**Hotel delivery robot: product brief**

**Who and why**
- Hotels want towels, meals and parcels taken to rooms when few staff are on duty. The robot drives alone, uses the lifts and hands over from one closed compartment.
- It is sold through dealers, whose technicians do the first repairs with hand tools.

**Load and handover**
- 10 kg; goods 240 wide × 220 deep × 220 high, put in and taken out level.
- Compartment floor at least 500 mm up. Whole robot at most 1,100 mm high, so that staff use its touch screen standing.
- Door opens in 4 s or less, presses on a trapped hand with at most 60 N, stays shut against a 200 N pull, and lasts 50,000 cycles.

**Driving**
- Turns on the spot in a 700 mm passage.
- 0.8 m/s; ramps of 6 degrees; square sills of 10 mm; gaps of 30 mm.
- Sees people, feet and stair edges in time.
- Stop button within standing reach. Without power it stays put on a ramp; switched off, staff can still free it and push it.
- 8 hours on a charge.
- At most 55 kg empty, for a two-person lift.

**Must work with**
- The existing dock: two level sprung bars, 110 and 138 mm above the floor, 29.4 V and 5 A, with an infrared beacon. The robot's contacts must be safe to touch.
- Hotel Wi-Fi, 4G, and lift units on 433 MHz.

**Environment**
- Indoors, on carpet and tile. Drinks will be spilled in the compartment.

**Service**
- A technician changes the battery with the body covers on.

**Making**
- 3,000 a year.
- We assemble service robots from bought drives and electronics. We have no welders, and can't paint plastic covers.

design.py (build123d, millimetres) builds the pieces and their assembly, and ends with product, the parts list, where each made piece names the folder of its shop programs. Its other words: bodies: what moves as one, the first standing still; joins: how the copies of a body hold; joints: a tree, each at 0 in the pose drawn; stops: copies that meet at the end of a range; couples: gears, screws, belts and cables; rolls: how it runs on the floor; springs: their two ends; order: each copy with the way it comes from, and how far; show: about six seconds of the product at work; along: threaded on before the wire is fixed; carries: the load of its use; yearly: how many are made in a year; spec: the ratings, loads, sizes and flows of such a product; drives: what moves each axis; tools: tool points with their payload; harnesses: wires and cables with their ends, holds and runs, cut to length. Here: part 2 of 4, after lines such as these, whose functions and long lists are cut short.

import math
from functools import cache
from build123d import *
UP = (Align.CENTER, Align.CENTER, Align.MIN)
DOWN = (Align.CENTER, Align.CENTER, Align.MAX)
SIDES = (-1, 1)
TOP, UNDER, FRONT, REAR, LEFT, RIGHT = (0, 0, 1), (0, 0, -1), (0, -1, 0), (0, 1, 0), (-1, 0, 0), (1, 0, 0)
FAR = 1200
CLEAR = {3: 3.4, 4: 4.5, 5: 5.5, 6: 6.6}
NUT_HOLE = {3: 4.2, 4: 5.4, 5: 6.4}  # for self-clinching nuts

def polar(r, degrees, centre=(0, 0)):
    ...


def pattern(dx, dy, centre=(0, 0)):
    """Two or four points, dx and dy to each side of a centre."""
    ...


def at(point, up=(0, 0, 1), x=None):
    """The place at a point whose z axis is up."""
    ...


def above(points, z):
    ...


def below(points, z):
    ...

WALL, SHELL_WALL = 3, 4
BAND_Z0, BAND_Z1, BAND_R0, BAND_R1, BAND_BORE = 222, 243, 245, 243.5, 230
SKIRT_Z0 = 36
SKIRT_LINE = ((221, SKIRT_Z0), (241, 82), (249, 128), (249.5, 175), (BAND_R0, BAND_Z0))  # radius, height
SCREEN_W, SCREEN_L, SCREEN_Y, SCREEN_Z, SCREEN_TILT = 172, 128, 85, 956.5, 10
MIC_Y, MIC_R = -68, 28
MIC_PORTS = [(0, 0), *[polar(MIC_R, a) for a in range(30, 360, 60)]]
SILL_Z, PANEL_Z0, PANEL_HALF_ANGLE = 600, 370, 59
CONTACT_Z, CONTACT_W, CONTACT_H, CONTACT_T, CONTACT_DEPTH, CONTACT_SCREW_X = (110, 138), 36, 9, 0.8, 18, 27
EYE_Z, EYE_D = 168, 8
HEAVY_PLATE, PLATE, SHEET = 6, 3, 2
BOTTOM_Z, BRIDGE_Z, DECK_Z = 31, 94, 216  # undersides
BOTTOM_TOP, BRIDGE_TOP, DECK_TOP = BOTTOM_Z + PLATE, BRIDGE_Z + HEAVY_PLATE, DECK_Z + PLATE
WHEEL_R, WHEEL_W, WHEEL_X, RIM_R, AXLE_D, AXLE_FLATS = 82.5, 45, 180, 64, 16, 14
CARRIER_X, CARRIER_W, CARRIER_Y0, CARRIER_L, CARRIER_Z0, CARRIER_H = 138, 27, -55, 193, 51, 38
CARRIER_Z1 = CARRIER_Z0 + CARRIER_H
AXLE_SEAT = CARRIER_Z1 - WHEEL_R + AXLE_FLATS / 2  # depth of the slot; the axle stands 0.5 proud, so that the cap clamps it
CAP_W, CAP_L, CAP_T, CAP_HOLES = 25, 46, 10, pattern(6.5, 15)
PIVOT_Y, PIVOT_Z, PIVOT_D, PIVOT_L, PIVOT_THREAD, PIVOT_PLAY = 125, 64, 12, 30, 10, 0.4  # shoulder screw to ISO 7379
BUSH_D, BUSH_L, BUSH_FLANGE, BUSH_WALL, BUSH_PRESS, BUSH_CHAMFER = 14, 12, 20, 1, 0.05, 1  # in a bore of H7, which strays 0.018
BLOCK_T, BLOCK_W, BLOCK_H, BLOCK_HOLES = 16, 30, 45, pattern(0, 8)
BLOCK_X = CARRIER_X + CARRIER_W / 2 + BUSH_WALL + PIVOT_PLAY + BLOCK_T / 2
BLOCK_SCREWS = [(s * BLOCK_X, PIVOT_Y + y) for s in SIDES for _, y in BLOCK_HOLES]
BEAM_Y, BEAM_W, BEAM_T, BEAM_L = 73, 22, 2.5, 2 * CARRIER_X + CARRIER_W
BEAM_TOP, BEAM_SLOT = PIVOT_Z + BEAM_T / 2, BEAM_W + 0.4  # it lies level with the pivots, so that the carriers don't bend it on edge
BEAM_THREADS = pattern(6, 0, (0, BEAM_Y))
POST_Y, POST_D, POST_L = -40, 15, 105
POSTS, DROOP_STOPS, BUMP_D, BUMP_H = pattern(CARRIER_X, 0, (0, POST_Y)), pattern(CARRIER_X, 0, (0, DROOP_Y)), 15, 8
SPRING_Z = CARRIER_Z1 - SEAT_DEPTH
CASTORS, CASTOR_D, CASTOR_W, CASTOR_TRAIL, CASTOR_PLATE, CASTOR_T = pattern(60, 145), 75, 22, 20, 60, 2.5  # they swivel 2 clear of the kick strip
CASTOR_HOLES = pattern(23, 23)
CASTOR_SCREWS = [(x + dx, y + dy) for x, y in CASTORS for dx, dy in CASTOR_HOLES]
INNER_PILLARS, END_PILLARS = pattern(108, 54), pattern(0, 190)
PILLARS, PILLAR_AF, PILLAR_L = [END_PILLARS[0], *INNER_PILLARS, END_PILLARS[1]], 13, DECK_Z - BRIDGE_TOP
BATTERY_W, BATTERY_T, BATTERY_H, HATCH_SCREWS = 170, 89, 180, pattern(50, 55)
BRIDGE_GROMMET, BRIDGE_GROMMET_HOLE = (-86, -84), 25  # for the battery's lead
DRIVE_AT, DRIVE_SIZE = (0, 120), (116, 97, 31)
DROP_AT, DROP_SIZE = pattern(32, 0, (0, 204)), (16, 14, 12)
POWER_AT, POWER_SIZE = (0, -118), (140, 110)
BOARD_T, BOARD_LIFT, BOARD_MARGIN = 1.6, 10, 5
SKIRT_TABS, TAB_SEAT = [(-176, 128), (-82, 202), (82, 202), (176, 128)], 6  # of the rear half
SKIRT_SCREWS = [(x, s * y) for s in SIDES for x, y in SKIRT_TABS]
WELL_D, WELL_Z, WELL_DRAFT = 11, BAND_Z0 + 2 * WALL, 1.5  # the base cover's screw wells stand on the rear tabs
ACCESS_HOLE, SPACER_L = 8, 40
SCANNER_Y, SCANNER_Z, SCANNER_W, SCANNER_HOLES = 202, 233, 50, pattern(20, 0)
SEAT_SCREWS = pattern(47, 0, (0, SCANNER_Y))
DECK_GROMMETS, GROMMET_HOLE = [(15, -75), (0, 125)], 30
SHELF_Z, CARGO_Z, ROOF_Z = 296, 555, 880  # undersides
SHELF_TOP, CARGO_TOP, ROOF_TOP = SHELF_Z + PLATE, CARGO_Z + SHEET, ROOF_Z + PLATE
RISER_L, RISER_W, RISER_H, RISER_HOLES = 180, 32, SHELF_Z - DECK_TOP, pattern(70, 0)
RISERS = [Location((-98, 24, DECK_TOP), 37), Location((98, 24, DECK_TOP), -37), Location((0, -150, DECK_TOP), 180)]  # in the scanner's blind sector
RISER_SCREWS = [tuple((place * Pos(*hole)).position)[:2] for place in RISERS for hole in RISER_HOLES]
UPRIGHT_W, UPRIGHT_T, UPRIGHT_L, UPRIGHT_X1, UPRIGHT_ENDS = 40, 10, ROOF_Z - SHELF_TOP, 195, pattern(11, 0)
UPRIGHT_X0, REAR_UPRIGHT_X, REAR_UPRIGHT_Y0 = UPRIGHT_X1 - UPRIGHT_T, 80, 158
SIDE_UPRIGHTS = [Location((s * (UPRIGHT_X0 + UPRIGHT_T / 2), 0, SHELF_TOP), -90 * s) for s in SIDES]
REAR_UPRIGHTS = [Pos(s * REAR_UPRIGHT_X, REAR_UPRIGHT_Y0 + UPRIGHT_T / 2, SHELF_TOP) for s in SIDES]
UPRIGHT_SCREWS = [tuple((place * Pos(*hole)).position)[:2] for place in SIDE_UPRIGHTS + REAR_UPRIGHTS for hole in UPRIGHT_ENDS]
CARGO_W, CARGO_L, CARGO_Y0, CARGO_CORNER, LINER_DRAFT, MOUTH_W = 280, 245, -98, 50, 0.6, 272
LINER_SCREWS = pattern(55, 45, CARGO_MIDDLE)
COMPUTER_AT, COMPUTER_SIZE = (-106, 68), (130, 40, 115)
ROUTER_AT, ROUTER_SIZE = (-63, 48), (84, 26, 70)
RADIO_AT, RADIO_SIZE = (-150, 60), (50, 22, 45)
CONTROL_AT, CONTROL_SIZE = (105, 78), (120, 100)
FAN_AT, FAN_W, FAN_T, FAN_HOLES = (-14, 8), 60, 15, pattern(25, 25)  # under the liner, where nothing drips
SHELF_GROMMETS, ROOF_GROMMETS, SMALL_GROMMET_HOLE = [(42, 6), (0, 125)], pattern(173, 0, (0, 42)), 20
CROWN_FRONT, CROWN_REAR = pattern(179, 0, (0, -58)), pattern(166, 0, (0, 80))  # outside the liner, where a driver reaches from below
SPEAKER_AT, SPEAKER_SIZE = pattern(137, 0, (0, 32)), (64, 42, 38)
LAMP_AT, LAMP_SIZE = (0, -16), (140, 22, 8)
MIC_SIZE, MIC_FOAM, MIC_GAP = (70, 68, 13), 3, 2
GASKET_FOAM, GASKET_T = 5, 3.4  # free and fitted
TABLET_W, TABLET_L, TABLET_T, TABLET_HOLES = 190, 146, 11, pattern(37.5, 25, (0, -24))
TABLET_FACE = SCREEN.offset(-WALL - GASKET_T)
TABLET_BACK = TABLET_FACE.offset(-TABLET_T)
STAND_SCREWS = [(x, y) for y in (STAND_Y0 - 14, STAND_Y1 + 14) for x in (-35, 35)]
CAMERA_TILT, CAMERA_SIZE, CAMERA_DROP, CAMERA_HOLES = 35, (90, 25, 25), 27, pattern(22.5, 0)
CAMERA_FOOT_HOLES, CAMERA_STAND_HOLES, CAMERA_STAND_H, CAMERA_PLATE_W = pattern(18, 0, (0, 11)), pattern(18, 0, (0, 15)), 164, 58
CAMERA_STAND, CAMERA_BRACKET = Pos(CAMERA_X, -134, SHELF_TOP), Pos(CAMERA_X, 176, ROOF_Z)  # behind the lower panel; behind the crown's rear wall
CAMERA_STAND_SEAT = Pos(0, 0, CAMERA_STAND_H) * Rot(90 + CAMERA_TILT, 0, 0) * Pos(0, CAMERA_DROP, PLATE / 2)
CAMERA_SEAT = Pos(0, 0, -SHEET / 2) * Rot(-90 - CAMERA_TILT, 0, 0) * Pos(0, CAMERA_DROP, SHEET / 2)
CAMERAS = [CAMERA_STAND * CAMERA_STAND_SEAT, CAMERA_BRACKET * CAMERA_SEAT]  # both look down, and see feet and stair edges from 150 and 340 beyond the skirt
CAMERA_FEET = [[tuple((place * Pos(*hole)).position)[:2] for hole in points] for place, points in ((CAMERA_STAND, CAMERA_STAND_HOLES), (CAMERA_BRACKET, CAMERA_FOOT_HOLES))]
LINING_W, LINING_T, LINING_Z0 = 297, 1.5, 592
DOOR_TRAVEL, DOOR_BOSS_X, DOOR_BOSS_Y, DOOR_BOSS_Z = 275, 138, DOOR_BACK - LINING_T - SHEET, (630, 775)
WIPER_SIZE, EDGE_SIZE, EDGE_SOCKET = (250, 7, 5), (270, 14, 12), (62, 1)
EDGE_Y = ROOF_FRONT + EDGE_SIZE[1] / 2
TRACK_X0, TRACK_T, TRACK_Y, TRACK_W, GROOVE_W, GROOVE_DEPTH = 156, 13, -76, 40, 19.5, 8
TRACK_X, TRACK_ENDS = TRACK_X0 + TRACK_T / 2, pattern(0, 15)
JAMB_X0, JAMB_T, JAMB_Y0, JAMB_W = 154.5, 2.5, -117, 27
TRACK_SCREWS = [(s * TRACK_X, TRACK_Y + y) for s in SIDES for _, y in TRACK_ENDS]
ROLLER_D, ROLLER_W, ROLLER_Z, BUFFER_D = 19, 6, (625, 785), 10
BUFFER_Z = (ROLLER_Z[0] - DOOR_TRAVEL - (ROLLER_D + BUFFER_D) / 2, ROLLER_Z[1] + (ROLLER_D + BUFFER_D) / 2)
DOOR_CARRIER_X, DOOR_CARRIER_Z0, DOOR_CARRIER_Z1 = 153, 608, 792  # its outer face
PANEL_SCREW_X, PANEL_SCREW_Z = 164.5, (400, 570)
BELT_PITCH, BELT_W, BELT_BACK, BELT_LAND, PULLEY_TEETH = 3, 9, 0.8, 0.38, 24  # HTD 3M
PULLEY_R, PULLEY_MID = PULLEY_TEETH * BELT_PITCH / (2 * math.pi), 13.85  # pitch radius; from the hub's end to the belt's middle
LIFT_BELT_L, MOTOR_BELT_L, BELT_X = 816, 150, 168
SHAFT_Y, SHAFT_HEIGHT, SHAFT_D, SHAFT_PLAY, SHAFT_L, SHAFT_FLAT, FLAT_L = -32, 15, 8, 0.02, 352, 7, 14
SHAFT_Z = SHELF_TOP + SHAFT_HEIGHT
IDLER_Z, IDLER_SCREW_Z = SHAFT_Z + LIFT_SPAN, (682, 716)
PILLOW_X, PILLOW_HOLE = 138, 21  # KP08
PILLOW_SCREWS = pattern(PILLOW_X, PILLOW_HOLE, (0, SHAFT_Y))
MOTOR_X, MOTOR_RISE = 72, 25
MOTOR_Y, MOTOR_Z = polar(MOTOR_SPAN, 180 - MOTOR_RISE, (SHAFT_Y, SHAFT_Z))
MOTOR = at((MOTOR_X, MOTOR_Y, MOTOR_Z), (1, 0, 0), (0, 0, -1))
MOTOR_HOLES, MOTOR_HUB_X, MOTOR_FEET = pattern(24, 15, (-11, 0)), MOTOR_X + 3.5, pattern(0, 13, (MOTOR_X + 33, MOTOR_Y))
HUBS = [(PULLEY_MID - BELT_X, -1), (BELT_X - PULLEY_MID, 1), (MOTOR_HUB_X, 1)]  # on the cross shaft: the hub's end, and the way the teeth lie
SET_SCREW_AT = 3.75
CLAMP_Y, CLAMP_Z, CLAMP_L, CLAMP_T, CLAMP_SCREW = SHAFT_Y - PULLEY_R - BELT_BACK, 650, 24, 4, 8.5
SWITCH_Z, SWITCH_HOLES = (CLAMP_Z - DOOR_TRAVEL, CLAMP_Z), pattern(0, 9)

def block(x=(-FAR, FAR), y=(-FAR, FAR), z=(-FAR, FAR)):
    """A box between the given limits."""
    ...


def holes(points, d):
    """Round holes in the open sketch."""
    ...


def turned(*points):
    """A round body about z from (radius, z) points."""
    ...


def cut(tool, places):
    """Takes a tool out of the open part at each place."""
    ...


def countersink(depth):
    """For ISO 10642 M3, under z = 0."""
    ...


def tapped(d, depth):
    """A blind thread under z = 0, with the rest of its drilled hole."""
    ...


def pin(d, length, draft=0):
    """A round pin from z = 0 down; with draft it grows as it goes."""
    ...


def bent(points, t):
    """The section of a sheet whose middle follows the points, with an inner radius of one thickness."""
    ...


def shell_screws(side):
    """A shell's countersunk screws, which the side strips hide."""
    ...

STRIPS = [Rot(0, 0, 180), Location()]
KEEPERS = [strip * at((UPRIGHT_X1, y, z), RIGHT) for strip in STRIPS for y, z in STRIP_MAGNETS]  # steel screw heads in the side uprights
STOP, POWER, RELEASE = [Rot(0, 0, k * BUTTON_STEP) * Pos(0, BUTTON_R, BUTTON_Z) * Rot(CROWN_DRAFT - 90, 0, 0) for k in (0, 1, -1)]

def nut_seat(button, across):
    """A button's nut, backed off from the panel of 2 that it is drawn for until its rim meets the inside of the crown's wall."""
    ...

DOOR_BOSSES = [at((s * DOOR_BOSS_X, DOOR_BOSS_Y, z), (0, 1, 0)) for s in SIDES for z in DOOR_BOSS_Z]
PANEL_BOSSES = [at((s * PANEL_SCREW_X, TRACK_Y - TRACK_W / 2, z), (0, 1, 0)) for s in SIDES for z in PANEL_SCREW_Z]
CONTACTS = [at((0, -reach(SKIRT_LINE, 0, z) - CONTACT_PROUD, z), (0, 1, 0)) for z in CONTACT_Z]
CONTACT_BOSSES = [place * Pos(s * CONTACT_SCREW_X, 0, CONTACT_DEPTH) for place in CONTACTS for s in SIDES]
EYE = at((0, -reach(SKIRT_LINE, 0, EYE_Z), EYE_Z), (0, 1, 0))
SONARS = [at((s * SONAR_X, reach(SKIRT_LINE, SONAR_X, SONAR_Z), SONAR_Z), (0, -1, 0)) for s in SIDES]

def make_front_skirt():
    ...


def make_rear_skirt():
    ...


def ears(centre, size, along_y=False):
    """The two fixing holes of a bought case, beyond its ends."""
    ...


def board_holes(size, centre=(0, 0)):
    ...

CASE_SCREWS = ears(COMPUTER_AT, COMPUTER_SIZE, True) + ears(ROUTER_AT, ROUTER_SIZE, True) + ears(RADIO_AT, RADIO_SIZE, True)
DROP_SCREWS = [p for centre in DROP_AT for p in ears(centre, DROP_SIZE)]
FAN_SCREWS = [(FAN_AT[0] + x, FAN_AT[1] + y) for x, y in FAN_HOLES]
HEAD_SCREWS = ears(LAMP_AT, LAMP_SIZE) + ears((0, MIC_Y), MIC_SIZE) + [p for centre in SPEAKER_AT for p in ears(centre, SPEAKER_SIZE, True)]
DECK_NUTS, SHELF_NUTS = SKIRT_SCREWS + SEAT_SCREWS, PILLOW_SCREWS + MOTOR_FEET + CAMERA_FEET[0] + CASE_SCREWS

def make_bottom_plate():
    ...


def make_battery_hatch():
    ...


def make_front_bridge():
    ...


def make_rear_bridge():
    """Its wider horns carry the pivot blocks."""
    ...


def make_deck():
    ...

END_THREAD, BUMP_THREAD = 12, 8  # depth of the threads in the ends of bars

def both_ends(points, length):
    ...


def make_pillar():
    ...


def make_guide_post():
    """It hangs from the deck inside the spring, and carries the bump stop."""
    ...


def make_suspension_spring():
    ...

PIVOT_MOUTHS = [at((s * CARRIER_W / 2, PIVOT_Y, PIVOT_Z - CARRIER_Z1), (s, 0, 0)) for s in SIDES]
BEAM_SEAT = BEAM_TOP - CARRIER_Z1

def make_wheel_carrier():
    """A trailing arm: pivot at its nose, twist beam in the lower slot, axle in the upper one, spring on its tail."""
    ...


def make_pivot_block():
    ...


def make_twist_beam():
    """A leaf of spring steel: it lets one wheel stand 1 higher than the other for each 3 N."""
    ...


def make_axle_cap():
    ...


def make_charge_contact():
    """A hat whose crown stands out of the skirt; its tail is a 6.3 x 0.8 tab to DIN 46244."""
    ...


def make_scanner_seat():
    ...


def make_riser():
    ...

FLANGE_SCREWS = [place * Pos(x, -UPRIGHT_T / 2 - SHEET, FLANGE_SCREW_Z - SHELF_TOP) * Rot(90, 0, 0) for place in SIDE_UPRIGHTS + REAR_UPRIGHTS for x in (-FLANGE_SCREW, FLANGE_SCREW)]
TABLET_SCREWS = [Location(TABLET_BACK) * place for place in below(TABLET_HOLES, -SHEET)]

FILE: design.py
def make_camera_stand():
    """The door and its lining come down on either side of it."""
    knee = (0, CAMERA_STAND_H)
    with BuildPart() as stand:
        with BuildSketch(Plane.YZ.offset(-CAMERA_PLATE_W / 2)):
            add(bent([(23, PLATE / 2), (0, PLATE / 2), knee, polar(CAMERA_DROP + 7, 90 + CAMERA_TILT, knee)], PLATE))
        extrude(amount=CAMERA_PLATE_W)
        cut(pin(CLEAR[4], PLATE), above(CAMERA_STAND_HOLES, PLATE))
        cut(pin(CLEAR[3], PLATE), [CAMERA_STAND_SEAT * place for place in above(CAMERA_HOLES, 0)])
    return stand.part


def make_camera_bracket():
    corner = (0, -SHEET / 2)
    with BuildPart() as bracket:
        with BuildSketch(Plane.YZ.offset(-CAMERA_PLATE_W / 2)):
            add(bent([(17, -SHEET / 2), corner, polar(CAMERA_DROP + 7, -90 - CAMERA_TILT, corner)], SHEET))
        extrude(amount=CAMERA_PLATE_W)
        cut(pin(NUT_HOLE[4], SHEET), above(CAMERA_FOOT_HOLES, 0))
        cut(pin(CLEAR[3], SHEET), [CAMERA_SEAT * place for place in above(CAMERA_HOLES, 0)])
    return bracket.part


def make_screen_gasket():
    with BuildPart() as gasket:
        with BuildSketch():
            RectangleRounded(TABLET_W - 2, TABLET_L - 2, 7)
            RectangleRounded(SCREEN_W + 2, SCREEN_L + 4, 2, mode=Mode.SUBTRACT)
        extrude(amount=GASKET_FOAM)  # the crown squeezes it by a third
    return gasket.part


def make_microphone_gasket():
    with BuildPart() as gasket:
        with BuildSketch():
            Circle(MIC_SIZE[1] / 2)
            holes(MIC_PORTS, 3)
        extrude(amount=MIC_FOAM)  # the crown's ducts squeeze it by a third
    return gasket.part


def circuit_board(size):
    with BuildPart() as board:
        with BuildSketch():
            RectangleRounded(*size, 3)
            holes(board_holes(size), 3.2)
        extrude(amount=BOARD_T)
    return board.part


def make_power_board():
    return circuit_board(POWER_SIZE)


def make_control_board():
    return circuit_board(CONTROL_SIZE)


# ================================================================ door drive
def track_section(side):
    """The extruded channel, open toward the robot's middle. Its fin is the jamb, which closes the doorway's side."""
    with BuildSketch() as section:
        Rectangle(TRACK_T, TRACK_W)
        with Locations((-side * TRACK_T / 2, 0)):
            Rectangle(2 * GROOVE_DEPTH, GROOVE_W, mode=Mode.SUBTRACT)
        with Locations((side * (JAMB_X0 + JAMB_T / 2 - TRACK_X), JAMB_Y0 + JAMB_W / 2 - TRACK_Y)):
            Rectangle(JAMB_T, JAMB_W)
        fillet(section.vertices(), 0.5)
    return section.sketch


def track_holes(side):
    """Threads for the buffers, and for the lower panel and the end switches."""
    buffers = [at((side * TRACK_T / 2, 0, z - SHELF_TOP), (side, 0, 0)) for z in BUFFER_Z]
    panel = [at((side * (PANEL_SCREW_X - TRACK_X), -TRACK_W / 2, z - SHELF_TOP), (0, -1, 0)) for z in PANEL_SCREW_Z]
    switches = [at((0, TRACK_W / 2, z + dz - SHELF_TOP), (0, 1, 0)) for z in SWITCH_Z for _, dz in SWITCH_HOLES]
    return buffers, panel + (switches if side > 0 else [])


FLANK_THREAD = 7


def door_track(side):
    buffers, flanks = track_holes(side)
    with BuildPart() as track:
        extrude(track_section(side), amount=UPRIGHT_L)
        cut(tapped(4, END_THREAD), both_ends(TRACK_ENDS, UPRIGHT_L))
        cut(pin(4, TRACK_T), buffers)
        cut(tapped(3, FLANK_THREAD), flanks)
    return track.part


def make_left_track():
    return door_track(-1)


def make_right_track():
    return door_track(1)


def roller_places(side):
    return [at((side * DOOR_CARRIER_X, TRACK_Y, z), (side, 0, 0)) for z in ROLLER_Z]


def clamp_holes(side):
    return [at((side * BELT_X + s * CLAMP_SCREW, CLAMP_Y, CLAMP_Z), (0, 1, 0)) for s in SIDES]


def make_right_door_carrier():
    """A Z: its front flange holds the door, its web the rollers, its rear tab the belt."""
    x, front, rear = DOOR_CARRIER_X - SHEET / 2, DOOR_BOSS_Y + SHEET / 2, CLAMP_Y - SHEET / 2
    with BuildPart() as carrier:
        with BuildSketch(Plane.XY.offset(DOOR_CARRIER_Z0)):
            add(bent([(DOOR_BOSS_X - 8, front), (x, front), (x, rear), (BELT_X + 13, rear)], SHEET))
        extrude(amount=DOOR_CARRIER_Z1 - DOOR_CARRIER_Z0)
        add([block(y=(TRACK_Y + 14, 0), z=(CLAMP_Z + s * 14, CLAMP_Z + s * FAR)) for s in SIDES], mode=Mode.SUBTRACT)
        cut(pin(NUT_HOLE[4], SHEET), roller_places(1))
        cut(pin(NUT_HOLE[3], SHEET), clamp_holes(1))
        cut(pin(5, SHEET), [place * Pos(0, 0, SHEET) for place in DOOR_BOSSES[2:]])
    return carrier.part


def make_left_door_carrier():
    with BuildPart() as carrier:
        add(make_right_door_carrier())
        mirror(about=Plane.YZ, mode=Mode.REPLACE)
    return carrier.part


CLAMP_GAP = 1.1  # between the carrier's tab and the tips of the clamp's teeth: the belt's land is squeezed


def make_belt_clamp():
    with BuildPart() as clamp:
        with BuildSketch(Plane.XY.offset(CLAMP_T)):
            RectangleRounded(2 * CLAMP_SCREW + 8, CLAMP_L, 2)
        extrude(amount=-CLAMP_T, taper=1)
        Box(BELT_W + 0.6, 2 * CLAMP_L, CLAMP_GAP + 1.3, align=UP, mode=Mode.SUBTRACT)
        with Locations((0, 0, CLAMP_GAP)):
            with GridLocations(0, BELT_PITCH, 1, 7):
                Box(BELT_W + 0.6, 0.8, 1.3, align=UP)
        with Locations(*pattern(CLAMP_SCREW, 0)):
            Hole(CLEAR[3] / 2)
    return clamp.part


FLATS_X = [x + way * SET_SCREW_AT for x, way in HUBS]


def make_cross_shaft():
    with BuildPart() as shaft:
        Cylinder((SHAFT_D - SHAFT_PLAY) / 2, SHAFT_L, rotation=(0, -90, 0))
        chamfer(shaft.edges().filter_by(GeomType.CIRCLE), 0.5)
        with Locations(*[(x, 0, SHAFT_FLAT - SHAFT_D / 2) for x in FLATS_X]):  # for the pulleys' set screws
            Box(FLAT_L, SHAFT_D, SHAFT_D, align=UP, mode=Mode.SUBTRACT)
    return shaft.part


def make_idler_plate():
    """It slides up on its slots to tighten the belt."""
    with BuildPart() as plate:
        with BuildSketch() as outline:
            Polygon((-12, -16), (12 - SHAFT_Y, -16), (12 - SHAFT_Y, 44), (-12 - SHAFT_Y, 44), (-12, 10), align=None)
            fillet(outline.vertices(), 5)
            holes([(0, 0)], 6)
            with Locations(*[(-SHAFT_Y, z - IDLER_Z) for z in IDLER_SCREW_Z]):
                SlotCenterToCenter(8, 6, rotation=90, mode=Mode.SUBTRACT)
        extrude(amount=HEAVY_PLATE)
    return plate.part


MOTOR_BRACKET = Pos(MOTOR_X, MOTOR_Y, SHELF_TOP)


def make_motor_bracket():
    """It slides on its slots to tighten the short belt."""
    face = MOTOR_BRACKET.inverse() * MOTOR
    with BuildPart() as bracket:
        with BuildSketch(Plane.XZ.offset(-25)):
            add(bent([(SHEET / 2, 76), (SHEET / 2, SHEET / 2), (42, SHEET / 2)], SHEET))
        extrude(amount=50)
        cut(pin(CLEAR[4], SHEET), [face * place for place in above(MOTOR_HOLES, SHEET)])
        cut(pin(14, SHEET), [face * Pos(0, 0, SHEET)])
        with BuildSketch():
            with Locations(*[(x - MOTOR_X, y - MOTOR_Y) for x, y in MOTOR_FEET]):
                SlotCenterToCenter(5, CLEAR[4], rotation=90)
        extrude(amount=SHEET, mode=Mode.SUBTRACT)
    return bracket.part


# ================================================================ bought parts
def rod(d, z0, z1, mode=Mode.ADD):
    """A cylinder along z in the open part."""
    with Locations((0, 0, min(z0, z1))):
        Cylinder(d / 2, abs(z1 - z0), align=UP, mode=mode)


def hexagon(af, z0, z1):
    with BuildPart() as prism:
        with BuildSketch(Plane.XY.offset(z0)):
            RegularPolygon(af / 2, 6, major_radius=False)
        extrude(amount=z1 - z0)
    return prism.part


def ring(bore, d, z0, z1):
    return turned((bore / 2, z0), (d / 2, z0), (d / 2, z1), (bore / 2, z1))


def screw(d, length, head, recess):
    with BuildPart() as body:
        add(turned((0, -length), (0.38 * d, -length), (d / 2, 0.12 * d - length), *head, (0, head[-1][1])))
        add(recess, mode=Mode.SUBTRACT)
    return body.part


def button_screw(d, length):
    dk, k, key = {4: (7.6, 2.2, 2.5), 5: (9.5, 2.75, 3), 6: (10.5, 3.3, 4)}[d]
    return screw(d, length, [(d / 2, 0), (dk / 2, 0), (dk / 2, 0.15 * k), (0.45 * dk, 0.4 * k), (0.25 * dk, k)], hexagon(key, 0.4 * k, k))


def cap_screw(d, length):
    return screw(d, length, [(d / 2, 0), (0.85 * d, 0), (0.85 * d, d)], hexagon(0.8 * d, d / 2, d))


def pan_screw(d, length):
    dk, k = {3: (5.6, 2.4), 3.5: (6.6, 2.9)}[d]
    return screw(d, length, [(d / 2, 0), (dk / 2, 0), (dk / 2, k / 2), (0.3 * dk, k)], [block((-a, a), (-b, b), (k / 2, k)) for a, b in ((1.4, 0.4), (0.4, 1.4))])


def sunk_screw(length):
    return screw(3, length, [(1.5, -1.86), (3.36, 0)], hexagon(2, -1.1, 0))


def clinch_nut(d):
    body, height = {3: (6.3, 1.5), 4: (7.9, 2), 5: (8.7, 2)}[d]
    return turned((d / 2, -0.9), (NUT_HOLE[d] / 2, -0.9), (NUT_HOLE[d] / 2, 0), (body / 2, 0), (body / 2, height), (d / 2, height))


STANDOFF_SIZES = {3: (5.5, 5), 4: (7, 6), 6: (10, 12)}  # across flats, stud


def standoff(d, length):
    """Hexagon standoff that stands on z = 0, stud down."""
    af, stud = STANDOFF_SIZES[d]
    with BuildPart() as body:
        add(hexagon(af, 0, length))
        rod(d, -stud, 0)
        rod(d, length - stud - 1, length, Mode.SUBTRACT)
    return body.part


def grommet(hole, sheet=PLATE):
    with BuildPart() as body:
        add(ring(hole - 5, hole + 5, -2, sheet + 2))
        add(ring(hole, hole + 5, 0, sheet), mode=Mode.SUBTRACT)
        fillet(body.edges().filter_by(GeomType.CIRCLE).filter_by(lambda e: abs(e.radius - hole / 2) > 1), 0.8)
    return body.part


AXLE_END = CARRIER_X - CARRIER_W / 2 - WHEEL_X


def make_hub_motor_stator():
    shoulder = AXLE_END + CARRIER_W
    with BuildPart() as stator:
        rod(AXLE_D, AXLE_END, shoulder)
        add(block(y=(-AXLE_FLATS / 2, AXLE_FLATS / 2)), mode=Mode.INTERSECT)
        rod(20, shoulder, 19)
        rod(104, -13, 13)
        rod(56, 19, 32)  # spring-applied brake
    return stator.part


def make_hub_motor_rotor():
    w = WHEEL_W / 2 - 1
    return turned((10.05, -w), (RIM_R, -w), (RIM_R, w), (RIM_R - 6, w), (RIM_R - 9, w - 3), (32, w - 3), (31, 34), (0, 34),
                  (0, 32.2), (28.2, 32.2), (28.2, 18.8), (10.05, 18.8), (10.05, 13.2), (18, 13.2), (18, 15.5), (52.5, 15.5), (52.5, -17), (18, -17), (18, -13.2), (10.05, -13.2))


def make_tyre():
    with BuildPart() as tyre:
        Cylinder(WHEEL_R, WHEEL_W)
        fillet(tyre.edges().filter_by(GeomType.CIRCLE), 9)
        Hole(RIM_R)
    return tyre.part


def make_castor_plate():
    with BuildPart() as plate:
        with BuildSketch():
            RectangleRounded(CASTOR_PLATE, CASTOR_PLATE, 6)
            holes(CASTOR_HOLES, 6)
        extrude(amount=-CASTOR_T)
        rod(38, -CASTOR_T, -6.5)  # upper ball race
        rod(8, -6.5, -13.2)  # king pin, riveted under the fork
        rod(12, -13.2, -15)
    return plate.part


CASTOR_AXLE = at((0, -CASTOR_TRAIL, CASTOR_D / 2 - BRIDGE_Z), (1, 0, 0))


def make_castor_fork():
    with BuildPart() as fork:
        with BuildSketch(Plane.XZ.offset(-40)):
            add(bent([(-14, -BRIDGE_Z), (-14, -12), (14, -12), (14, -BRIDGE_Z)], 2))
        extrude(amount=80)
        with BuildSketch(Plane.YZ.offset(-20)) as side:
            toe = CASTOR_AXLE.position.Z - 8.5
            Polygon((20, -5), (-20, -5), (-CASTOR_TRAIL - 9, toe), (8 - CASTOR_TRAIL, toe), (20, -18), align=None)
            fillet(side.vertices().group_by(Axis.Y)[0], 7)
        extrude(amount=40, mode=Mode.INTERSECT)
        rod(40, -6.7, -11)  # lower ball race
        Hole(4.1)
        add(CASTOR_AXLE * turned((0, -17), (5, -17), (5, -15), (3, -15), (3, 15), (5, 15), (5, 17), (0, 17)))
    return fork.part


def make_castor_wheel():
    with BuildPart() as wheel:
        Cylinder(CASTOR_D / 2, CASTOR_W)
        fillet(wheel.edges().filter_by(GeomType.CIRCLE), 4)
        add([ring(16, CASTOR_D - 19, *z) for z in ((-CASTOR_W, -6), (6, CASTOR_W))], mode=Mode.SUBTRACT)
        Cylinder(7, 25.6)
        Hole(3.1)
    return wheel.part


def make_bush():
    bore, r = PIVOT_D / 2 + 0.03, (BUSH_D + BUSH_PRESS) / 2
    return turned((bore, BUSH_WALL - BUSH_L), (r, BUSH_WALL - BUSH_L), (r, 0), (BUSH_FLANGE / 2, 0), (BUSH_FLANGE / 2, BUSH_WALL), (bore, BUSH_WALL))


def make_pivot_screw():
    """Its shoulder seats on z = 0."""
    with BuildPart() as pivot:
        rod(18, PIVOT_L, PIVOT_L + 8)
        rod(PIVOT_D, 0, PIVOT_L)
        chamfer(pivot.edges().group_by(Axis.Z)[0], 0.3)
        rod(7.9, -3, 0)
        rod(PIVOT_THREAD, -16, -3)
        chamfer(pivot.edges().group_by(Axis.Z)[0], 0.9)
        add(hexagon(6, PIVOT_L + 3, PIVOT_L + 8), mode=Mode.SUBTRACT)
    return pivot.part


def rubber_buffer(d, height, stud):
    return turned((0, -stud), (2, -stud), (2, 0), (d / 2, 0), (d / 2, height), (0, height))


def slab(w, l, h, r):
    with BuildPart() as body:
        with BuildSketch():
            RectangleRounded(w, l, r)
        extrude(amount=h)
    return body.part


BATTERY_SOCKET = (-68, 24)  # x, height: low down, so that it is unplugged from under the robot


def make_battery():
    with BuildPart() as battery:
        add(slab(BATTERY_W, BATTERY_T, BATTERY_H, 5))
        with Locations((BATTERY_SOCKET[0], -BATTERY_T / 2, BATTERY_SOCKET[1])):
            Box(16, 14, 8, mode=Mode.SUBTRACT)  # XT60
    return battery.part


# Sockets in the top of each case: along, across, and the mouth's two sizes
USB_A, RJ45, BARREL = (6, 13), (12, 14), (7, 7)
DRIVE_SOCKETS = {"power": (0, -36, 16, 8), "can": (0, 0, 10, 6), "left": (-38, -28, 18, 8), "right": (38, -28, 18, 8), "left hall": (-38, 0, 20, 5), "right hall": (38, 0, 20, 5)}
COMPUTER_SOCKETS = {"front camera": (-54, 0, *USB_A), "tablet": (-39, 0, *USB_A), "radio": (-24, 0, *USB_A), "rear camera": (-9, 0, *USB_A),
                    "router": (10, 0, *RJ45), "scanner": (32, 0, *RJ45), "power": (53, 0, 9, 12)}
ROUTER_SOCKETS = {"lan": (-25, 0, *RJ45), "power": (25, 0, *BARREL)}
RADIO_SOCKETS = {"usb": (10, 0, 4, 9)}
EAR_T = 2


def case(size, d, sockets=None):
    """A housed unit with a fixing ear at each end."""
    with BuildPart() as body:
        add(slab(*size, 3))
        with BuildSketch():
            RectangleRounded(size[0] + 22, min(size[1] - 2, 30), 3)
            holes(ears((0, 0), size), CLEAR[d])
        extrude(amount=EAR_T)
        for x, y, a, b in (sockets or {}).values():
            with Locations((x, y, size[2])):
                Box(a, b, 3.5, align=DOWN, mode=Mode.SUBTRACT)
    return body.part


def make_computer():
    with BuildPart() as computer:
        add(case(COMPUTER_SIZE, 4, COMPUTER_SOCKETS))
        with Locations((0, COMPUTER_SIZE[1] / 2, 6)):  # cooling fins
            with GridLocations(8, 0, 15, 1):
                Box(5, 14, COMPUTER_SIZE[2], align=UP, mode=Mode.SUBTRACT)
    return computer.part


def make_speaker():
    with BuildPart() as speaker:
        add(case(SPEAKER_SIZE, 3))
        with Locations((0, 0, SPEAKER_SIZE[2])):
            Cone(6, 18, 5, align=DOWN, mode=Mode.SUBTRACT)
    return speaker.part


def make_microphone_array():
    with BuildPart() as array:
        add(case(MIC_SIZE, 3))
        cut(pin(2, 1), above(MIC_PORTS, MIC_SIZE[2]))
    return array.part


def make_fan():
    with BuildPart() as fan:
        with BuildSketch():
            RectangleRounded(FAN_W, FAN_W, 4)
            holes([(0, 0)], FAN_W - 3)
            holes(FAN_HOLES, CLEAR[3])
            Circle(13)
        extrude(amount=FAN_T)
        for turn in (0, 90):
            Box(FAN_W - 1, 3, 2, rotation=(0, 0, turn), align=UP)
        with PolarLocations(19, 7):
            with Locations(Location((0, 0, 9), (35, 0, 0))):
                Box(16, 13, 1)
    return fan.part


def make_laser_scanner():
    with BuildPart() as scanner:
        add(slab(SCANNER_W, SCANNER_W, 35, 4))
        cut(pin(3, 6), below(SCANNER_HOLES, 0))
    return scanner.part


def make_scanner_head():
    return turned((0, 35), (22.5, 35), (20, 66), (17, 70), (0, 70))


CAMERA_SOCKET = (-CAMERA_SIZE[0] / 2, 0, 12)


def make_depth_camera():
    """Its back lies on z = 0, and it looks along +z."""
    with BuildPart() as camera:
        add(slab(*CAMERA_SIZE, 12))
        cut(pin(3, 6), below(CAMERA_HOLES, 0))
        with Locations(CAMERA_SOCKET):
            Box(14, 3.2, 9, mode=Mode.SUBTRACT)  # USB-C
        cut(pin(9, 1), above([(x, 0) for x in (-33, -4, 17, 32)], CAMERA_SIZE[2]))
    return camera.part


TABLET_SOCKETS = {"usb": (-70, 30), "power": (70, 30), "audio": (70, -50), "microphone": (-70, -50)}


def make_tablet():
    with BuildPart() as tablet:
        add(slab(TABLET_W, TABLET_L, TABLET_T, 8))
        cut(pin(4, 7), below(TABLET_HOLES, 0))
        with Locations(*TABLET_SOCKETS.values()):
            Box(9, 4, 5, align=UP, mode=Mode.SUBTRACT)
    return tablet.part


def make_screen():
    return slab(SCREEN_W - 2, SCREEN_L - 1, GASKET_T + WALL - 0.5, 2)


STOP_TABS, STOP_TRAVEL, STOP_NUT = pattern(4.4, 6.7), 4, 20
POWER_TABS, POWER_TRAVEL = pattern(2.5, 0), 1.5
POWER_L, POWER_NUT = 18, 16.2  # behind the panel; across corners


def make_stop_button():
    with BuildPart() as body:
        rod(20, 0, 5)
        rod(16, -9.5, 0)
        rod(13.4, 0, 5, Mode.SUBTRACT)
    return body.part


def make_stop_button_contacts():
    """They clip on behind the nut."""
    with BuildPart() as contacts:
        add([block((-10, 10), (-10, 10), (-15.5, -9.5)), block((-8.7, 8.7), (-8.9, 8.9), (-28, -15.5))])
        with Locations(*above(STOP_TABS, -28)):
            Box(2.8, 0.5, 6, align=DOWN)
    return contacts.part


def make_stop_button_head():
    with BuildPart() as head:
        rod(30, 13, 27)
        fillet(head.edges().group_by(Axis.Z)[-1], 7)
        rod(13.1, STOP_TRAVEL, 13)
    return head.part


def make_stop_button_nut():
    with BuildPart() as nut:
        add(ring(16, STOP_NUT, -6, -2))
        with PolarLocations(STOP_NUT / 2, 12):
            Hole(1)
    return nut.part


def make_power_button():
    with BuildPart() as body:
        add(turned((0, -POWER_L), (5, -POWER_L), (5, -12), (6, -12), (6, 0), (7, 0), (7, 0.7), (6.2, 1.5), (4.6, 1.5), (4.6, -2.6), (0, -2.6)))
        with Locations(*above(POWER_TABS, -POWER_L)):
            Box(0.5, 2.2, 5, align=DOWN)
    return body.part


def make_power_button_cap():
    with BuildPart() as cap:
        rod(9, -1, 1.8)
    return cap.part


def make_power_button_nut():
    with BuildPart() as nut:
        add(hexagon(14, -5, -2))
        Hole(6)
    return nut.part


def make_led_strip():
    with BuildPart() as strip:
        with BuildSketch(Plane.XZ.rotated((0, 0, 5))):
            Polygon((BAND_BORE + 3, 4), (BAND_BORE + 5, 4), (BAND_BORE + 5, 15), (BAND_BORE + 2.85, 15), align=None)
        revolve(axis=Axis.Z, revolution_arc=170)
    return strip.part

def make_kick_strip():
    with BuildPart() as strip:
        with BuildSketch(Plane.XZ.rotated((0, 0, 0.1))) as section:
            with Locations((SKIRT_LINE[0][0] - 1.5, 0)):
                Rectangle(5, 10, align=(Align.CENTER, Align.MAX))
            fillet(section.vertices().group_by(Axis.Y)[0], 2)
        revolve(axis=Axis.Z, revolution_arc=179.8)
    return strip.part


def make_door_gear_motor():
    """Its mounting face lies on z = 0; motor and encoder lie toward -x."""
    with BuildPart() as motor:
        add(Pos(-11, 0, -33) * slab(58, 40, 33, 3))
        add(at((-40, 0, -16.5), (1, 0, 0)) * turned((0, 0), (0, -66), (13, -66), (13, -52), (15.75, -52), (15.75, 0)))
        rod(13, 0, 1)
        Hole(SHAFT_D / 2 + 0.05)
        cut(pin(4, 6), above(MOTOR_HOLES, 0))
    return motor.part


def make_door_motor_shaft():
    with BuildPart() as shaft:
        rod(SHAFT_D, -33, 15)
        add(block(x=(SHAFT_D / 2 - SHAFT_FLAT, -SHAFT_D), z=(3, 15)), mode=Mode.SUBTRACT)
    return shaft.part


PILLOW_SET_SCREW = at((0, SHAFT_D / 2 + 5, 10), (0, 1, 0))


def make_pillow_block():
    with BuildPart() as housing:
        Cylinder(13.5, 13)
        add(block((-27.5, 27.5), (-SHAFT_HEIGHT, 5 - SHAFT_HEIGHT), (-6.5, 6.5)))
        Hole(6.05)
        rod(16.1, -3.1, 3.1, Mode.SUBTRACT)
        cut(pin(5, 5), [at((s * PILLOW_HOLE, -SHAFT_HEIGHT, 0), (0, -1, 0)) for s in SIDES])
    return housing.part


def make_pillow_bearing():
    with BuildPart() as inner_ring:
        rod(12, -5, 7)
        rod(16, -3, 3)
        rod(15, 7, 13)
        Hole(SHAFT_D / 2)
        cut(pin(4, 8), [PILLOW_SET_SCREW])
    return inner_ring.part


def toothed_wheel(hub_end):
    tip, z0 = PULLEY_R - BELT_LAND, PULLEY_MID - 5.15
    with BuildPart() as wheel:
        with BuildSketch(Plane.XY.offset(z0)):
            Circle(tip)
            with PolarLocations(tip, PULLEY_TEETH):
                SlotOverall(2.6, 2, mode=Mode.SUBTRACT)
        extrude(amount=10.3)
        for z in (z0 - 1.2, z0 + 10.3):  # flanges
            rod(26, z, z + 1.2)
        rod(16, hub_end, z0)
    return wheel.part


SET_SCREW = at((0, SHAFT_FLAT - SHAFT_D / 2 + 5, SET_SCREW_AT), (0, 1, 0))


def make_pulley():
    with BuildPart() as pulley:
        add(toothed_wheel(0))
        Hole(SHAFT_D / 2)
        cut(pin(4, 8), [SET_SCREW])
    return pulley.part


def make_set_screw():
    with BuildPart() as grub:
        rod(4, -5, 0)
        add(hexagon(2, -2, 0), mode=Mode.SUBTRACT)
    return grub.part


IDLER_SEAT = PULLEY_MID - (UPRIGHT_X0 - HEAVY_PLATE - BELT_X)


def make_idler():
    with BuildPart() as idler:
        add(toothed_wheel(4))
        Hole(SHAFT_D / 2 + 0.05)
    return idler.part


def make_idler_stud():
    with BuildPart() as stud:
        rod(6, IDLER_SEAT - 6, IDLER_SEAT)
        rod(13, IDLER_SEAT, 3.8)
        rod(SHAFT_D, 3.8, 20.4)
        rod(12, 20.4, 23)
        add(hexagon(4, 20, 23), mode=Mode.SUBTRACT)
    return stud.part


ROLLER_OUT = TRACK_X0 + GROOVE_DEPTH - 0.8 - DOOR_CARRIER_X  # from the carrier to the roller's outer face


def make_roller():
    z0, z1, r = ROLLER_OUT - ROLLER_W, ROLLER_OUT, ROLLER_D / 2
    return turned((2.55, z0), (r - 1, z0), (r, z0 + 1), (r, z1 - 1), (r - 1, z1), (4.5, z1), (4.5, z1 - 1.6), (2.55, z1 - 1.6))


def make_roller_stud():
    with BuildPart() as stud:
        add(hexagon(8, 0, ROLLER_OUT - ROLLER_W - 0.2))
        rod(4, -5, 0)
        rod(5, 0, ROLLER_OUT - 1.4)
        rod(8, ROLLER_OUT - 1.4, ROLLER_OUT - 0.4)
    return stud.part


def make_safety_edge():
    """The door's rear edge rises past it, and lifts against it whatever lies in the doorway. Its socket stands up through the top shelf."""
    with BuildPart() as edge:
        Box(*EDGE_SIZE, align=DOWN)
        fillet(edge.edges().filter_by(Axis.X).group_by(Axis.Z)[0], 5)
        with Locations(EDGE_SOCKET):
            Box(8, 5.5, PLATE, align=UP)
    return edge.part


SWITCH_T = 6


def make_end_switch():
    with BuildPart() as switch:
        add(slab(12, 28, SWITCH_T, 1))
        cut(countersink(SWITCH_T), above(SWITCH_HOLES, SWITCH_T))
    return switch.part


MOUNT_H = 3.4


def make_tie_mount():
    """The bundle lies along x; the tie passes under the bridge."""
    with BuildPart() as mount:
        add(slab(12.5, 12.5, 1.2, 1))
        Box(7, 5, MOUNT_H, align=UP)
        add(block(x=(-1.7, 1.7), z=(1.2, MOUNT_H - 0.9)), mode=Mode.SUBTRACT)
    return mount.part


def belt(span):
    """The back and cords of a toothed belt round two like pulleys; its teeth are left off"""
    with BuildPart() as loop:
        with BuildSketch(Plane((span / 2, 0, -BELT_W / 2))):
            SlotCenterToCenter(span, 2 * (PULLEY_R + BELT_BACK))
            SlotCenterToCenter(span, 2 * (PULLEY_R - BELT_LAND), mode=Mode.SUBTRACT)
        extrude(amount=BELT_W)
    return loop.part


# ================================================================ where each copy stands
WHEELS = [at((s * WHEEL_X, 0, WHEEL_R), (s, 0, 0)) for s in SIDES]
CARRIERS = [Pos(s * CARRIER_X, 0, CARRIER_Z1) for s in SIDES]
POWER_HOLES, CONTROL_HOLES = board_holes(POWER_SIZE, POWER_AT), board_holes(CONTROL_SIZE, CONTROL_AT)
BANDS = [Location((0, 0, BAND_Z0), turn) for turn in (180, 0)]
TRACKS = {s: Pos(s * TRACK_X, TRACK_Y, SHELF_TOP) for s in SIDES}
PILLOWS = [at((s * PILLOW_X, SHAFT_Y, SHAFT_Z), (-s, 0, 0), (0, -s, 0)) for s in SIDES]
PULLEYS = [at((x, SHAFT_Y, SHAFT_Z), (way, 0, 0), (0, way, 0)) for x, way in HUBS] + [at((MOTOR_HUB_X, MOTOR_Y, MOTOR_Z), (1, 0, 0))]
IDLERS = [at((s * (BELT_X + PULLEY_MID), SHAFT_Y, IDLER_Z), (-s, 0, 0)) for s in SIDES]
BEHIND = Pos(0, 0, -SHEET) * Rot(180, 0, 0)
CLINCHED = [  # the sheet, the thread and the places of its clinch nuts; each screw draws its nut into the sheet
    ("Bottom plate-1", 5, above(HATCH_SCREWS, BOTTOM_TOP)),
    ("Bottom plate-1", 4, below(DROOP_STOPS, BOTTOM_Z)),
    ("Deck-1", 4, below(DECK_NUTS, DECK_Z)),
    *[(f"Riser-{k}", 5, [riser * place for place in above(RISER_HOLES, PLATE) + below(RISER_HOLES, RISER_H - PLATE)]) for k, riser in enumerate(RISERS, 1)],
    ("Lower shelf-1", 4, below(SHELF_NUTS, SHELF_Z)),
    ("Cargo shelf-1", 3, below(LINER_SCREWS, CARGO_Z)),
    *[(f"{name} door carrier-1", d, [place * BEHIND for place in places(s)]) for name, s in (("Left", -1), ("Right", 1)) for d, places in ((4, roller_places), (3, clamp_holes))],
    ("Tablet stand-1", 4, above(STAND_SCREWS, ROOF_TOP + SHEET)),
    ("Camera bracket-1", 4, below(CAMERA_FEET[1], ROOF_Z - SHEET)),
]
CLINCH_NUTS = {d: [(sheet, place) for sheet, size, places in CLINCHED if size == d for place in places] for d in NUT_HOLE}
MOUNTS = {  # for cable ties: the copy that each sticks on, and its place
    **{f"{name} {k}": ("Deck-1", at((x, y, DECK_Z), UNDER, REAR)) for name, x in (("supply", -95), ("signals", 95)) for k, y in ((1, -70), (2, 70))},
    "dock": ("Deck-1", at((20, -170, DECK_Z), UNDER, (1, 2, 0))),
    **{f"band {k}": ("Deck-1", at((x, y, DECK_TOP), TOP, way)) for k, x, y, way in ((1, 55, 120, RIGHT), (2, 180, 60, (1, -1, 0)))},
    "fan": ("Lower shelf-1", at((1, 62, SHELF_TOP), TOP, REAR)),
    "switches": ("Side upright-2", at((UPRIGHT_X0, 2, 390), LEFT, REAR)),
    **{f"camera {k}": ("Lower shelf-1", at((-88, y, SHELF_TOP), TOP, REAR)) for k, y in ((1, -90), (2, -124))},  # they keep the lead under the lowered door
    "camera 0": ("Computer-1", at((COMPUTER_AT[0], COMPUTER_AT[1] - COMPUTER_SIZE[0] / 2, 395), FRONT, TOP)),
    "camera 3": ("Camera stand-1", CAMERA_STAND * at((-20, -PLATE / 2, 100), FRONT, TOP)),
    **{name: ("Top shelf-1", at((x, 55, ROOF_TOP), TOP, way)) for name, x, way in (("tablet", -85, REAR), ("speakers", 0, RIGHT), ("head", 85, REAR))},
    "buttons": ("Top shelf-1", at((100, 126, ROOF_TOP), TOP, (-1, 2, 0))),
}

PLACES = {
    # base
    "Bottom plate": [Pos(0, 0, BOTTOM_Z)],
    "Bridge standoff": below(INNER_PILLARS, BRIDGE_Z),
    "Bottom screw": below(INNER_PILLARS, BOTTOM_Z) + below(END_PILLARS, BRIDGE_Z),
    "Front bridge": [Pos(0, 0, BRIDGE_Z)],
    "Rear bridge": [Pos(0, 0, BRIDGE_Z)],
    "Castor plate": above(CASTORS, BRIDGE_Z),
    "Castor fork": above(CASTORS, BRIDGE_Z),
    "Castor wheel": [place * CASTOR_AXLE for place in above(CASTORS, BRIDGE_Z)],
    "Castor screw": below(CASTOR_SCREWS, BRIDGE_Z - CASTOR_T),
    "Pillar": above(PILLARS, BRIDGE_TOP),
    "Wheel carrier": CARRIERS,
    "Bush": [place * mouth for place in CARRIERS for mouth in PIVOT_MOUTHS],
    "Pivot block": above(pattern(BLOCK_X, 0, (0, PIVOT_Y)), BRIDGE_Z),
    "Pivot screw": [at((s * (BLOCK_X - BLOCK_T / 2), PIVOT_Y, PIVOT_Z), (-s, 0, 0)) for s in SIDES],
    "Block screw": above(BLOCK_SCREWS, BRIDGE_TOP),
    "Twist beam": [Pos(0, BEAM_Y, BEAM_TOP)],
    "Beam screw": [place * hole for place in CARRIERS for hole in below(BEAM_THREADS, BEAM_SEAT - BEAM_T)],
    "Hub motor stator": WHEELS,
    "Hub motor rotor": WHEELS,
    "Tyre": WHEELS,
    "Axle cap": [place * Pos(0, 0, AXLE_FLATS - AXLE_SEAT) for place in CARRIERS],
    "Cap screw": [place * hole for place in CARRIERS for hole in above(CAP_HOLES, AXLE_FLATS - AXLE_SEAT + CAP_T)],
    "Guide post": above(POSTS, DECK_Z - POST_L),
    "Suspension buffer": below(POSTS, DECK_Z - POST_L) + above(DROOP_STOPS, BOTTOM_TOP),
    "Suspension spring": above(POSTS, SPRING_Z),
    "Board standoff": above(POWER_HOLES, BRIDGE_TOP) + above(CONTROL_HOLES, SHELF_TOP),
    "Power board": [Pos(*POWER_AT, BRIDGE_TOP + BOARD_LIFT)],
    "Control board": [Pos(*CONTROL_AT, SHELF_TOP + BOARD_LIFT)],
    "Board screw": above(POWER_HOLES, BRIDGE_TOP + BOARD_LIFT + BOARD_T) + above(CONTROL_HOLES, SHELF_TOP + BOARD_LIFT + BOARD_T),
    "Servo drive": [Pos(*DRIVE_AT, BRIDGE_TOP)],
    "Drive screw": above(ears(DRIVE_AT, DRIVE_SIZE), BRIDGE_TOP + EAR_T),
    "Drop sensor": above(DROP_AT, BRIDGE_TOP),
    "Drop sensor screw": above(DROP_SCREWS, BRIDGE_TOP + EAR_T),
    "Battery": [Pos(0, 0, BOTTOM_Z)],
    "Battery pad": below([(0, 0)], DECK_Z),
    "Battery hatch": [Pos(0, 0, BOTTOM_Z - PLATE)],
    "Hatch screw": below(HATCH_SCREWS, BOTTOM_Z - PLATE),
    "Deck": [Pos(0, 0, DECK_Z)],
    "Deck screw": above(PILLARS + POSTS, DECK_TOP),
    "Riser": RISERS,
    "Riser screw": below(RISER_SCREWS, DECK_Z) + above(RISER_SCREWS, SHELF_TOP),
    "Grommet": above(DECK_GROMMETS, DECK_Z) + above(SHELF_GROMMETS, SHELF_Z),
    "Bridge grommet": [Pos(*BRIDGE_GROMMET, BRIDGE_Z)],
    "Scanner seat": [Pos(0, SCANNER_Y, DECK_TOP)],
    "Laser scanner": [Pos(0, SCANNER_Y, SCANNER_Z)],
    "Scanner head": [Pos(0, SCANNER_Y, SCANNER_Z)],
    "Scanner screw": below([(x, SCANNER_Y) for x, _ in SCANNER_HOLES], SCANNER_Z - SHEET),
    "Seat screw": above(SEAT_SCREWS, DECK_TOP + SHEET),
    "Front skirt": [Location()],
    "Rear skirt": [Location()],
    "Kick strip": [Location((0, 0, SKIRT_Z0), turn) for turn in (180, 0)],
    "Charge contact": CONTACTS,
    "Contact screw": [place * Pos(0, 0, CONTACT_T) for place in CONTACT_BOSSES],
    "Dock sensor": [EYE * Pos(0, 0, 18)],
    "Ultrasonic sensor": [place * Pos(0, 0, 22) for place in SONARS],
    "Light band": BANDS,
    "LED strip": BANDS,
    "Skirt screw": above(SKIRT_SCREWS[:4], BAND_Z0 + WALL),
    "Base cover": [Location()],
    "Cover screw": above(SKIRT_TABS, WELL_Z),
    # upper frame
    "Lower shelf": [Pos(0, 0, SHELF_Z)],
    "Side upright": SIDE_UPRIGHTS,
    "Rear upright": REAR_UPRIGHTS,
    "Upright screw": below(UPRIGHT_SCREWS, SHELF_Z) + above(UPRIGHT_SCREWS, ROOF_TOP),
    "Left track": [TRACKS[-1]],
    "Right track": [TRACKS[1]],
    "Track screw": below(TRACK_SCREWS, SHELF_Z) + above(TRACK_SCREWS, ROOF_TOP),
    "Computer": [Location((*COMPUTER_AT, SHELF_TOP), 90)],
    "Router": [Location((*ROUTER_AT, SHELF_TOP), 90)],
    "Lift radio": [Location((*RADIO_AT, SHELF_TOP), 90)],
    "Case screw": above(CASE_SCREWS, SHELF_TOP + EAR_T),
    "Fan": [Pos(*FAN_AT, SHELF_TOP)],
    "Fan screw": above(FAN_SCREWS, SHELF_TOP + FAN_T),
    "Camera stand": [CAMERA_STAND],
    "Camera bracket": [CAMERA_BRACKET],
    "Depth camera": CAMERAS,
    "Long camera screw": [CAMERAS[0] * hole for hole in below(CAMERA_HOLES, -PLATE)],
    "Camera screw": [CAMERAS[1] * hole for hole in below(CAMERA_HOLES, -SHEET)],
    "Bracket screw": above(CAMERA_FEET[0], SHELF_TOP + PLATE) + above(CAMERA_FEET[1], ROOF_TOP),
    "Cargo shelf": [Pos(0, 0, CARGO_Z)],
    "Flange screw": FLANGE_SCREWS,
    "Liner": [Location()],
    "Liner screw": above(LINER_SCREWS, CARGO_TOP + WALL),
    "Door wiper": [Pos(0, CARGO_Y0 - WALL, CARGO_TOP + WALL) * Rot(90 + LINER_DRAFT, 0, 0) * Pos(0, SILL_Z - CARGO_TOP - WALL - WIPER_SIZE[1] / 2)],
    # door and its drive
    "Cross shaft": [Pos(0, SHAFT_Y, SHAFT_Z)],
    "Pillow block": PILLOWS,
    "Pillow bearing": PILLOWS,
    "Pillow screw": above(PILLOW_SCREWS, SHELF_TOP + 5),
    "Pulley": PULLEYS,
    "Set screw": [place * SET_SCREW for place in PULLEYS] + [place * PILLOW_SET_SCREW for place in PILLOWS],
    "Motor bracket": [MOTOR_BRACKET],
    "Door gear motor": [MOTOR],
    "Door motor shaft": [MOTOR],
    "Gearbox screw": [MOTOR * hole for hole in above(MOTOR_HOLES, SHEET)],
    "Motor screw": above(MOTOR_FEET, SHELF_TOP + SHEET),
    "Motor belt": [at((MOTOR_HUB_X + PULLEY_MID, SHAFT_Y, SHAFT_Z), (1, 0, 0)) * Rot(0, 0, 180 - MOTOR_RISE)],
    "Idler plate": [at((s * (UPRIGHT_X0 - HEAVY_PLATE / 2) - HEAVY_PLATE / 2, SHAFT_Y, IDLER_Z), (1, 0, 0)) for s in SIDES],
    "Idler stud": IDLERS,
    "Idler": IDLERS,
    "Idler screw": [at((s * (UPRIGHT_X0 - HEAVY_PLATE), 0, z), (-s, 0, 0)) for s in SIDES for z in IDLER_SCREW_Z],
    "Lift belt": [at((s * BELT_X, SHAFT_Y, SHAFT_Z), (1, 0, 0), (0, 0, 1)) for s in SIDES],
    "Door": [Location()],
    "Insert": DOOR_BOSSES + below(CROWN_FRONT, ROOF_TOP) + below(CROWN_REAR, ROOF_TOP + SPACER_L),
    "Left door carrier": [Location()],
    "Right door carrier": [Location()],
    "Door lining": [Location()],
    "Door screw": [place * Pos(0, 0, SHEET + LINING_T) for place in DOOR_BOSSES],
    "Roller stud": roller_places(-1) + roller_places(1),
    "Roller": roller_places(-1) + roller_places(1),
    "Belt clamp": [at((s * BELT_X, CLAMP_Y, CLAMP_Z), (0, 1, 0)) for s in SIDES],
    "Clamp screw": [place * Pos(0, 0, CLAMP_T) for s in SIDES for place in clamp_holes(s)],
    "Door buffer": [at((s * (TRACK_X0 + GROOVE_DEPTH), TRACK_Y, z), (-s, 0, 0)) for s in SIDES for z in BUFFER_Z],
    "End switch": [at((TRACK_X, TRACK_Y + TRACK_W / 2, z), (0, 1, 0)) for z in SWITCH_Z],
    "Switch screw": [TRACKS[1] * place * Pos(0, 0, SWITCH_T) for place in track_holes(1)[1][2:]],
    # head
    "Top shelf": [Pos(0, 0, ROOF_Z)],
    "Small grommet": above(ROOF_GROMMETS, ROOF_Z),
    "Safety edge": [Pos(0, EDGE_Y, ROOF_Z)],
    "Cargo lamp": [Pos(*LAMP_AT, ROOF_TOP)],
    "Microphone array": [Pos(0, MIC_Y, ROOF_TOP)],
    "Microphone gasket": [Pos(0, MIC_Y, ROOF_TOP + MIC_SIZE[2])],
    "Speaker": [Location((x, y, ROOF_TOP), 90) for x, y in SPEAKER_AT],
    "Head screw": above(HEAD_SCREWS, ROOF_TOP + EAR_T),
    "Tablet stand": [Pos(0, 0, ROOF_TOP)],
    "Tablet": [Location(TABLET_BACK)],
    "Screen": [Location(TABLET_FACE)],
    "Screen gasket": [Location(TABLET_FACE)],
    "Stand screw": TABLET_SCREWS + below(STAND_SCREWS, ROOF_Z),
    "Stop button": [STOP],
    "Stop button head": [STOP],
    "Stop button nut": [nut_seat(STOP, STOP_NUT)],
    "Stop button contacts": [STOP],
    "Power button": [POWER],
    "Power button cap": [POWER],
    "Power button nut": [nut_seat(POWER, POWER_NUT)],
    "Release button": [RELEASE],
    "Release button cap": [RELEASE],
    "Release button nut": [nut_seat(RELEASE, POWER_NUT)],
    "Tie mount": [place for _, place in MOUNTS.values()],
    # covers
    "Crown": [Location()],
    "Spacer": below(CROWN_REAR, ROOF_TOP + SPACER_L),
    "Crown screw": below(CROWN_FRONT + CROWN_REAR, ROOF_Z),
    "Lower panel": [Location()],
    "Panel screw": [place * Pos(0, 0, -WALL) * Rot(180, 0, 0) for place in PANEL_BOSSES],
    "Front shell": [Location()],
    "Rear shell": [Location()],
    "Shell screw": shell_screws(-1) + shell_screws(1),
    "Side strip": STRIPS,
    "Magnet": KEEPERS,
    "Keeper screw": KEEPERS,
    # pressed into the sheets
    "Clinch nut M3": [place for _, place in CLINCH_NUTS[3]],
    "Clinch nut M4": [place for _, place in CLINCH_NUTS[4]],
    "Clinch nut M5": [place for _, place in CLINCH_NUTS[5]],
}


def copies(piece, places):
    return [place * piece for place in places]


if __name__ == "__main__":
    assembly = Compound(children=[
        *copies(make_bottom_plate(), PLACES["Bottom plate"]),  # Bottom plate
        *copies(standoff(6, 60), PLACES["Bridge standoff"]),  # Bridge standoff
        *copies(button_screw(6, 12), PLACES["Bottom screw"]),  # Bottom screw
        *copies(make_front_bridge(), PLACES["Front bridge"]),  # Front bridge
        *copies(make_rear_bridge(), PLACES["Rear bridge"]),  # Rear bridge
        *copies(make_castor_plate(), PLACES["Castor plate"]),  # Castor plate
        *copies(make_castor_fork(), PLACES["Castor fork"]),  # Castor fork
        *copies(make_castor_wheel(), PLACES["Castor wheel"]),  # Castor wheel
        *copies(button_screw(5, 8), PLACES["Castor screw"]),  # Castor screw
        *copies(make_pillar(), PLACES["Pillar"]),  # Pillar
        *copies(make_wheel_carrier(), PLACES["Wheel carrier"]),  # Wheel carrier
        *copies(make_bush(), PLACES["Bush"]),  # Bush
        *copies(make_pivot_block(), PLACES["Pivot block"]),  # Pivot block
        *copies(make_pivot_screw(), PLACES["Pivot screw"]),  # Pivot screw
        *copies(button_screw(6, 16), PLACES["Block screw"]),  # Block screw
        *copies(make_twist_beam(), PLACES["Twist beam"]),  # Twist beam
        *copies(cap_screw(5, 12), PLACES["Beam screw"]),  # Beam screw
        *copies(make_hub_motor_stator(), PLACES["Hub motor stator"]),  # Hub motor stator
        *copies(make_hub_motor_rotor(), PLACES["Hub motor rotor"]),  # Hub motor rotor
        *copies(make_tyre(), PLACES["Tyre"]),  # Tyre
        *copies(make_axle_cap(), PLACES["Axle cap"]),  # Axle cap
        *copies(cap_screw(5, 20), PLACES["Cap screw"]),  # Cap screw
        *copies(make_guide_post(), PLACES["Guide post"]),  # Guide post
        *copies(rubber_buffer(BUMP_D, BUMP_H, 6), PLACES["Suspension buffer"]),  # Suspension buffer
        *copies(make_suspension_spring(), PLACES["Suspension spring"]),  # Suspension spring
        *copies(standoff(3, 10), PLACES["Board standoff"]),  # Board standoff
        *copies(make_power_board(), PLACES["Power board"]),  # Power board
        *copies(make_control_board(), PLACES["Control board"]),  # Control board
        *copies(pan_screw(3, 6), PLACES["Board screw"]),  # Board screw
        *copies(case(DRIVE_SIZE, 4, DRIVE_SOCKETS), PLACES["Servo drive"]),  # Servo drive
        *copies(button_screw(4, 6), PLACES["Drive screw"]),  # Drive screw
        *copies(case(DROP_SIZE, 3), PLACES["Drop sensor"]),  # Drop sensor
        *copies(pan_screw(3, 6), PLACES["Drop sensor screw"]),  # Drop sensor screw
        *copies(make_battery(), PLACES["Battery"]),  # Battery
        *copies(slab(150, 70, 7, 5), PLACES["Battery pad"]),  # Battery pad
        *copies(make_battery_hatch(), PLACES["Battery hatch"]),  # Battery hatch
        *copies(button_screw(5, 10), PLACES["Hatch screw"]),  # Hatch screw
        *copies(make_deck(), PLACES["Deck"]),  # Deck
        *copies(button_screw(6, 12), PLACES["Deck screw"]),  # Deck screw
        *copies(make_riser(), PLACES["Riser"]),  # Riser
        *copies(button_screw(5, 10), PLACES["Riser screw"]),  # Riser screw
        *copies(grommet(GROMMET_HOLE), PLACES["Grommet"]),  # Grommet
        *copies(grommet(BRIDGE_GROMMET_HOLE, HEAVY_PLATE), PLACES["Bridge grommet"]),  # Bridge grommet
        *copies(make_scanner_seat(), PLACES["Scanner seat"]),  # Scanner seat
        *copies(make_laser_scanner(), PLACES["Laser scanner"]),  # Laser scanner
        *copies(make_scanner_head(), PLACES["Scanner head"]),  # Scanner head
        *copies(pan_screw(3, 6), PLACES["Scanner screw"]),  # Scanner screw
        *copies(button_screw(4, 8), PLACES["Seat screw"]),  # Seat screw
        *copies(make_front_skirt(), PLACES["Front skirt"]),  # Front skirt
        *copies(make_rear_skirt(), PLACES["Rear skirt"]),  # Rear skirt
        *copies(make_kick_strip(), PLACES["Kick strip"]),  # Kick strip
        *copies(make_charge_contact(), PLACES["Charge contact"]),  # Charge contact
        *copies(pan_screw(3.5, 9.5), PLACES["Contact screw"]),  # Contact screw
        *copies(pin(EYE_D, 18), PLACES["Dock sensor"]),  # Dock sensor
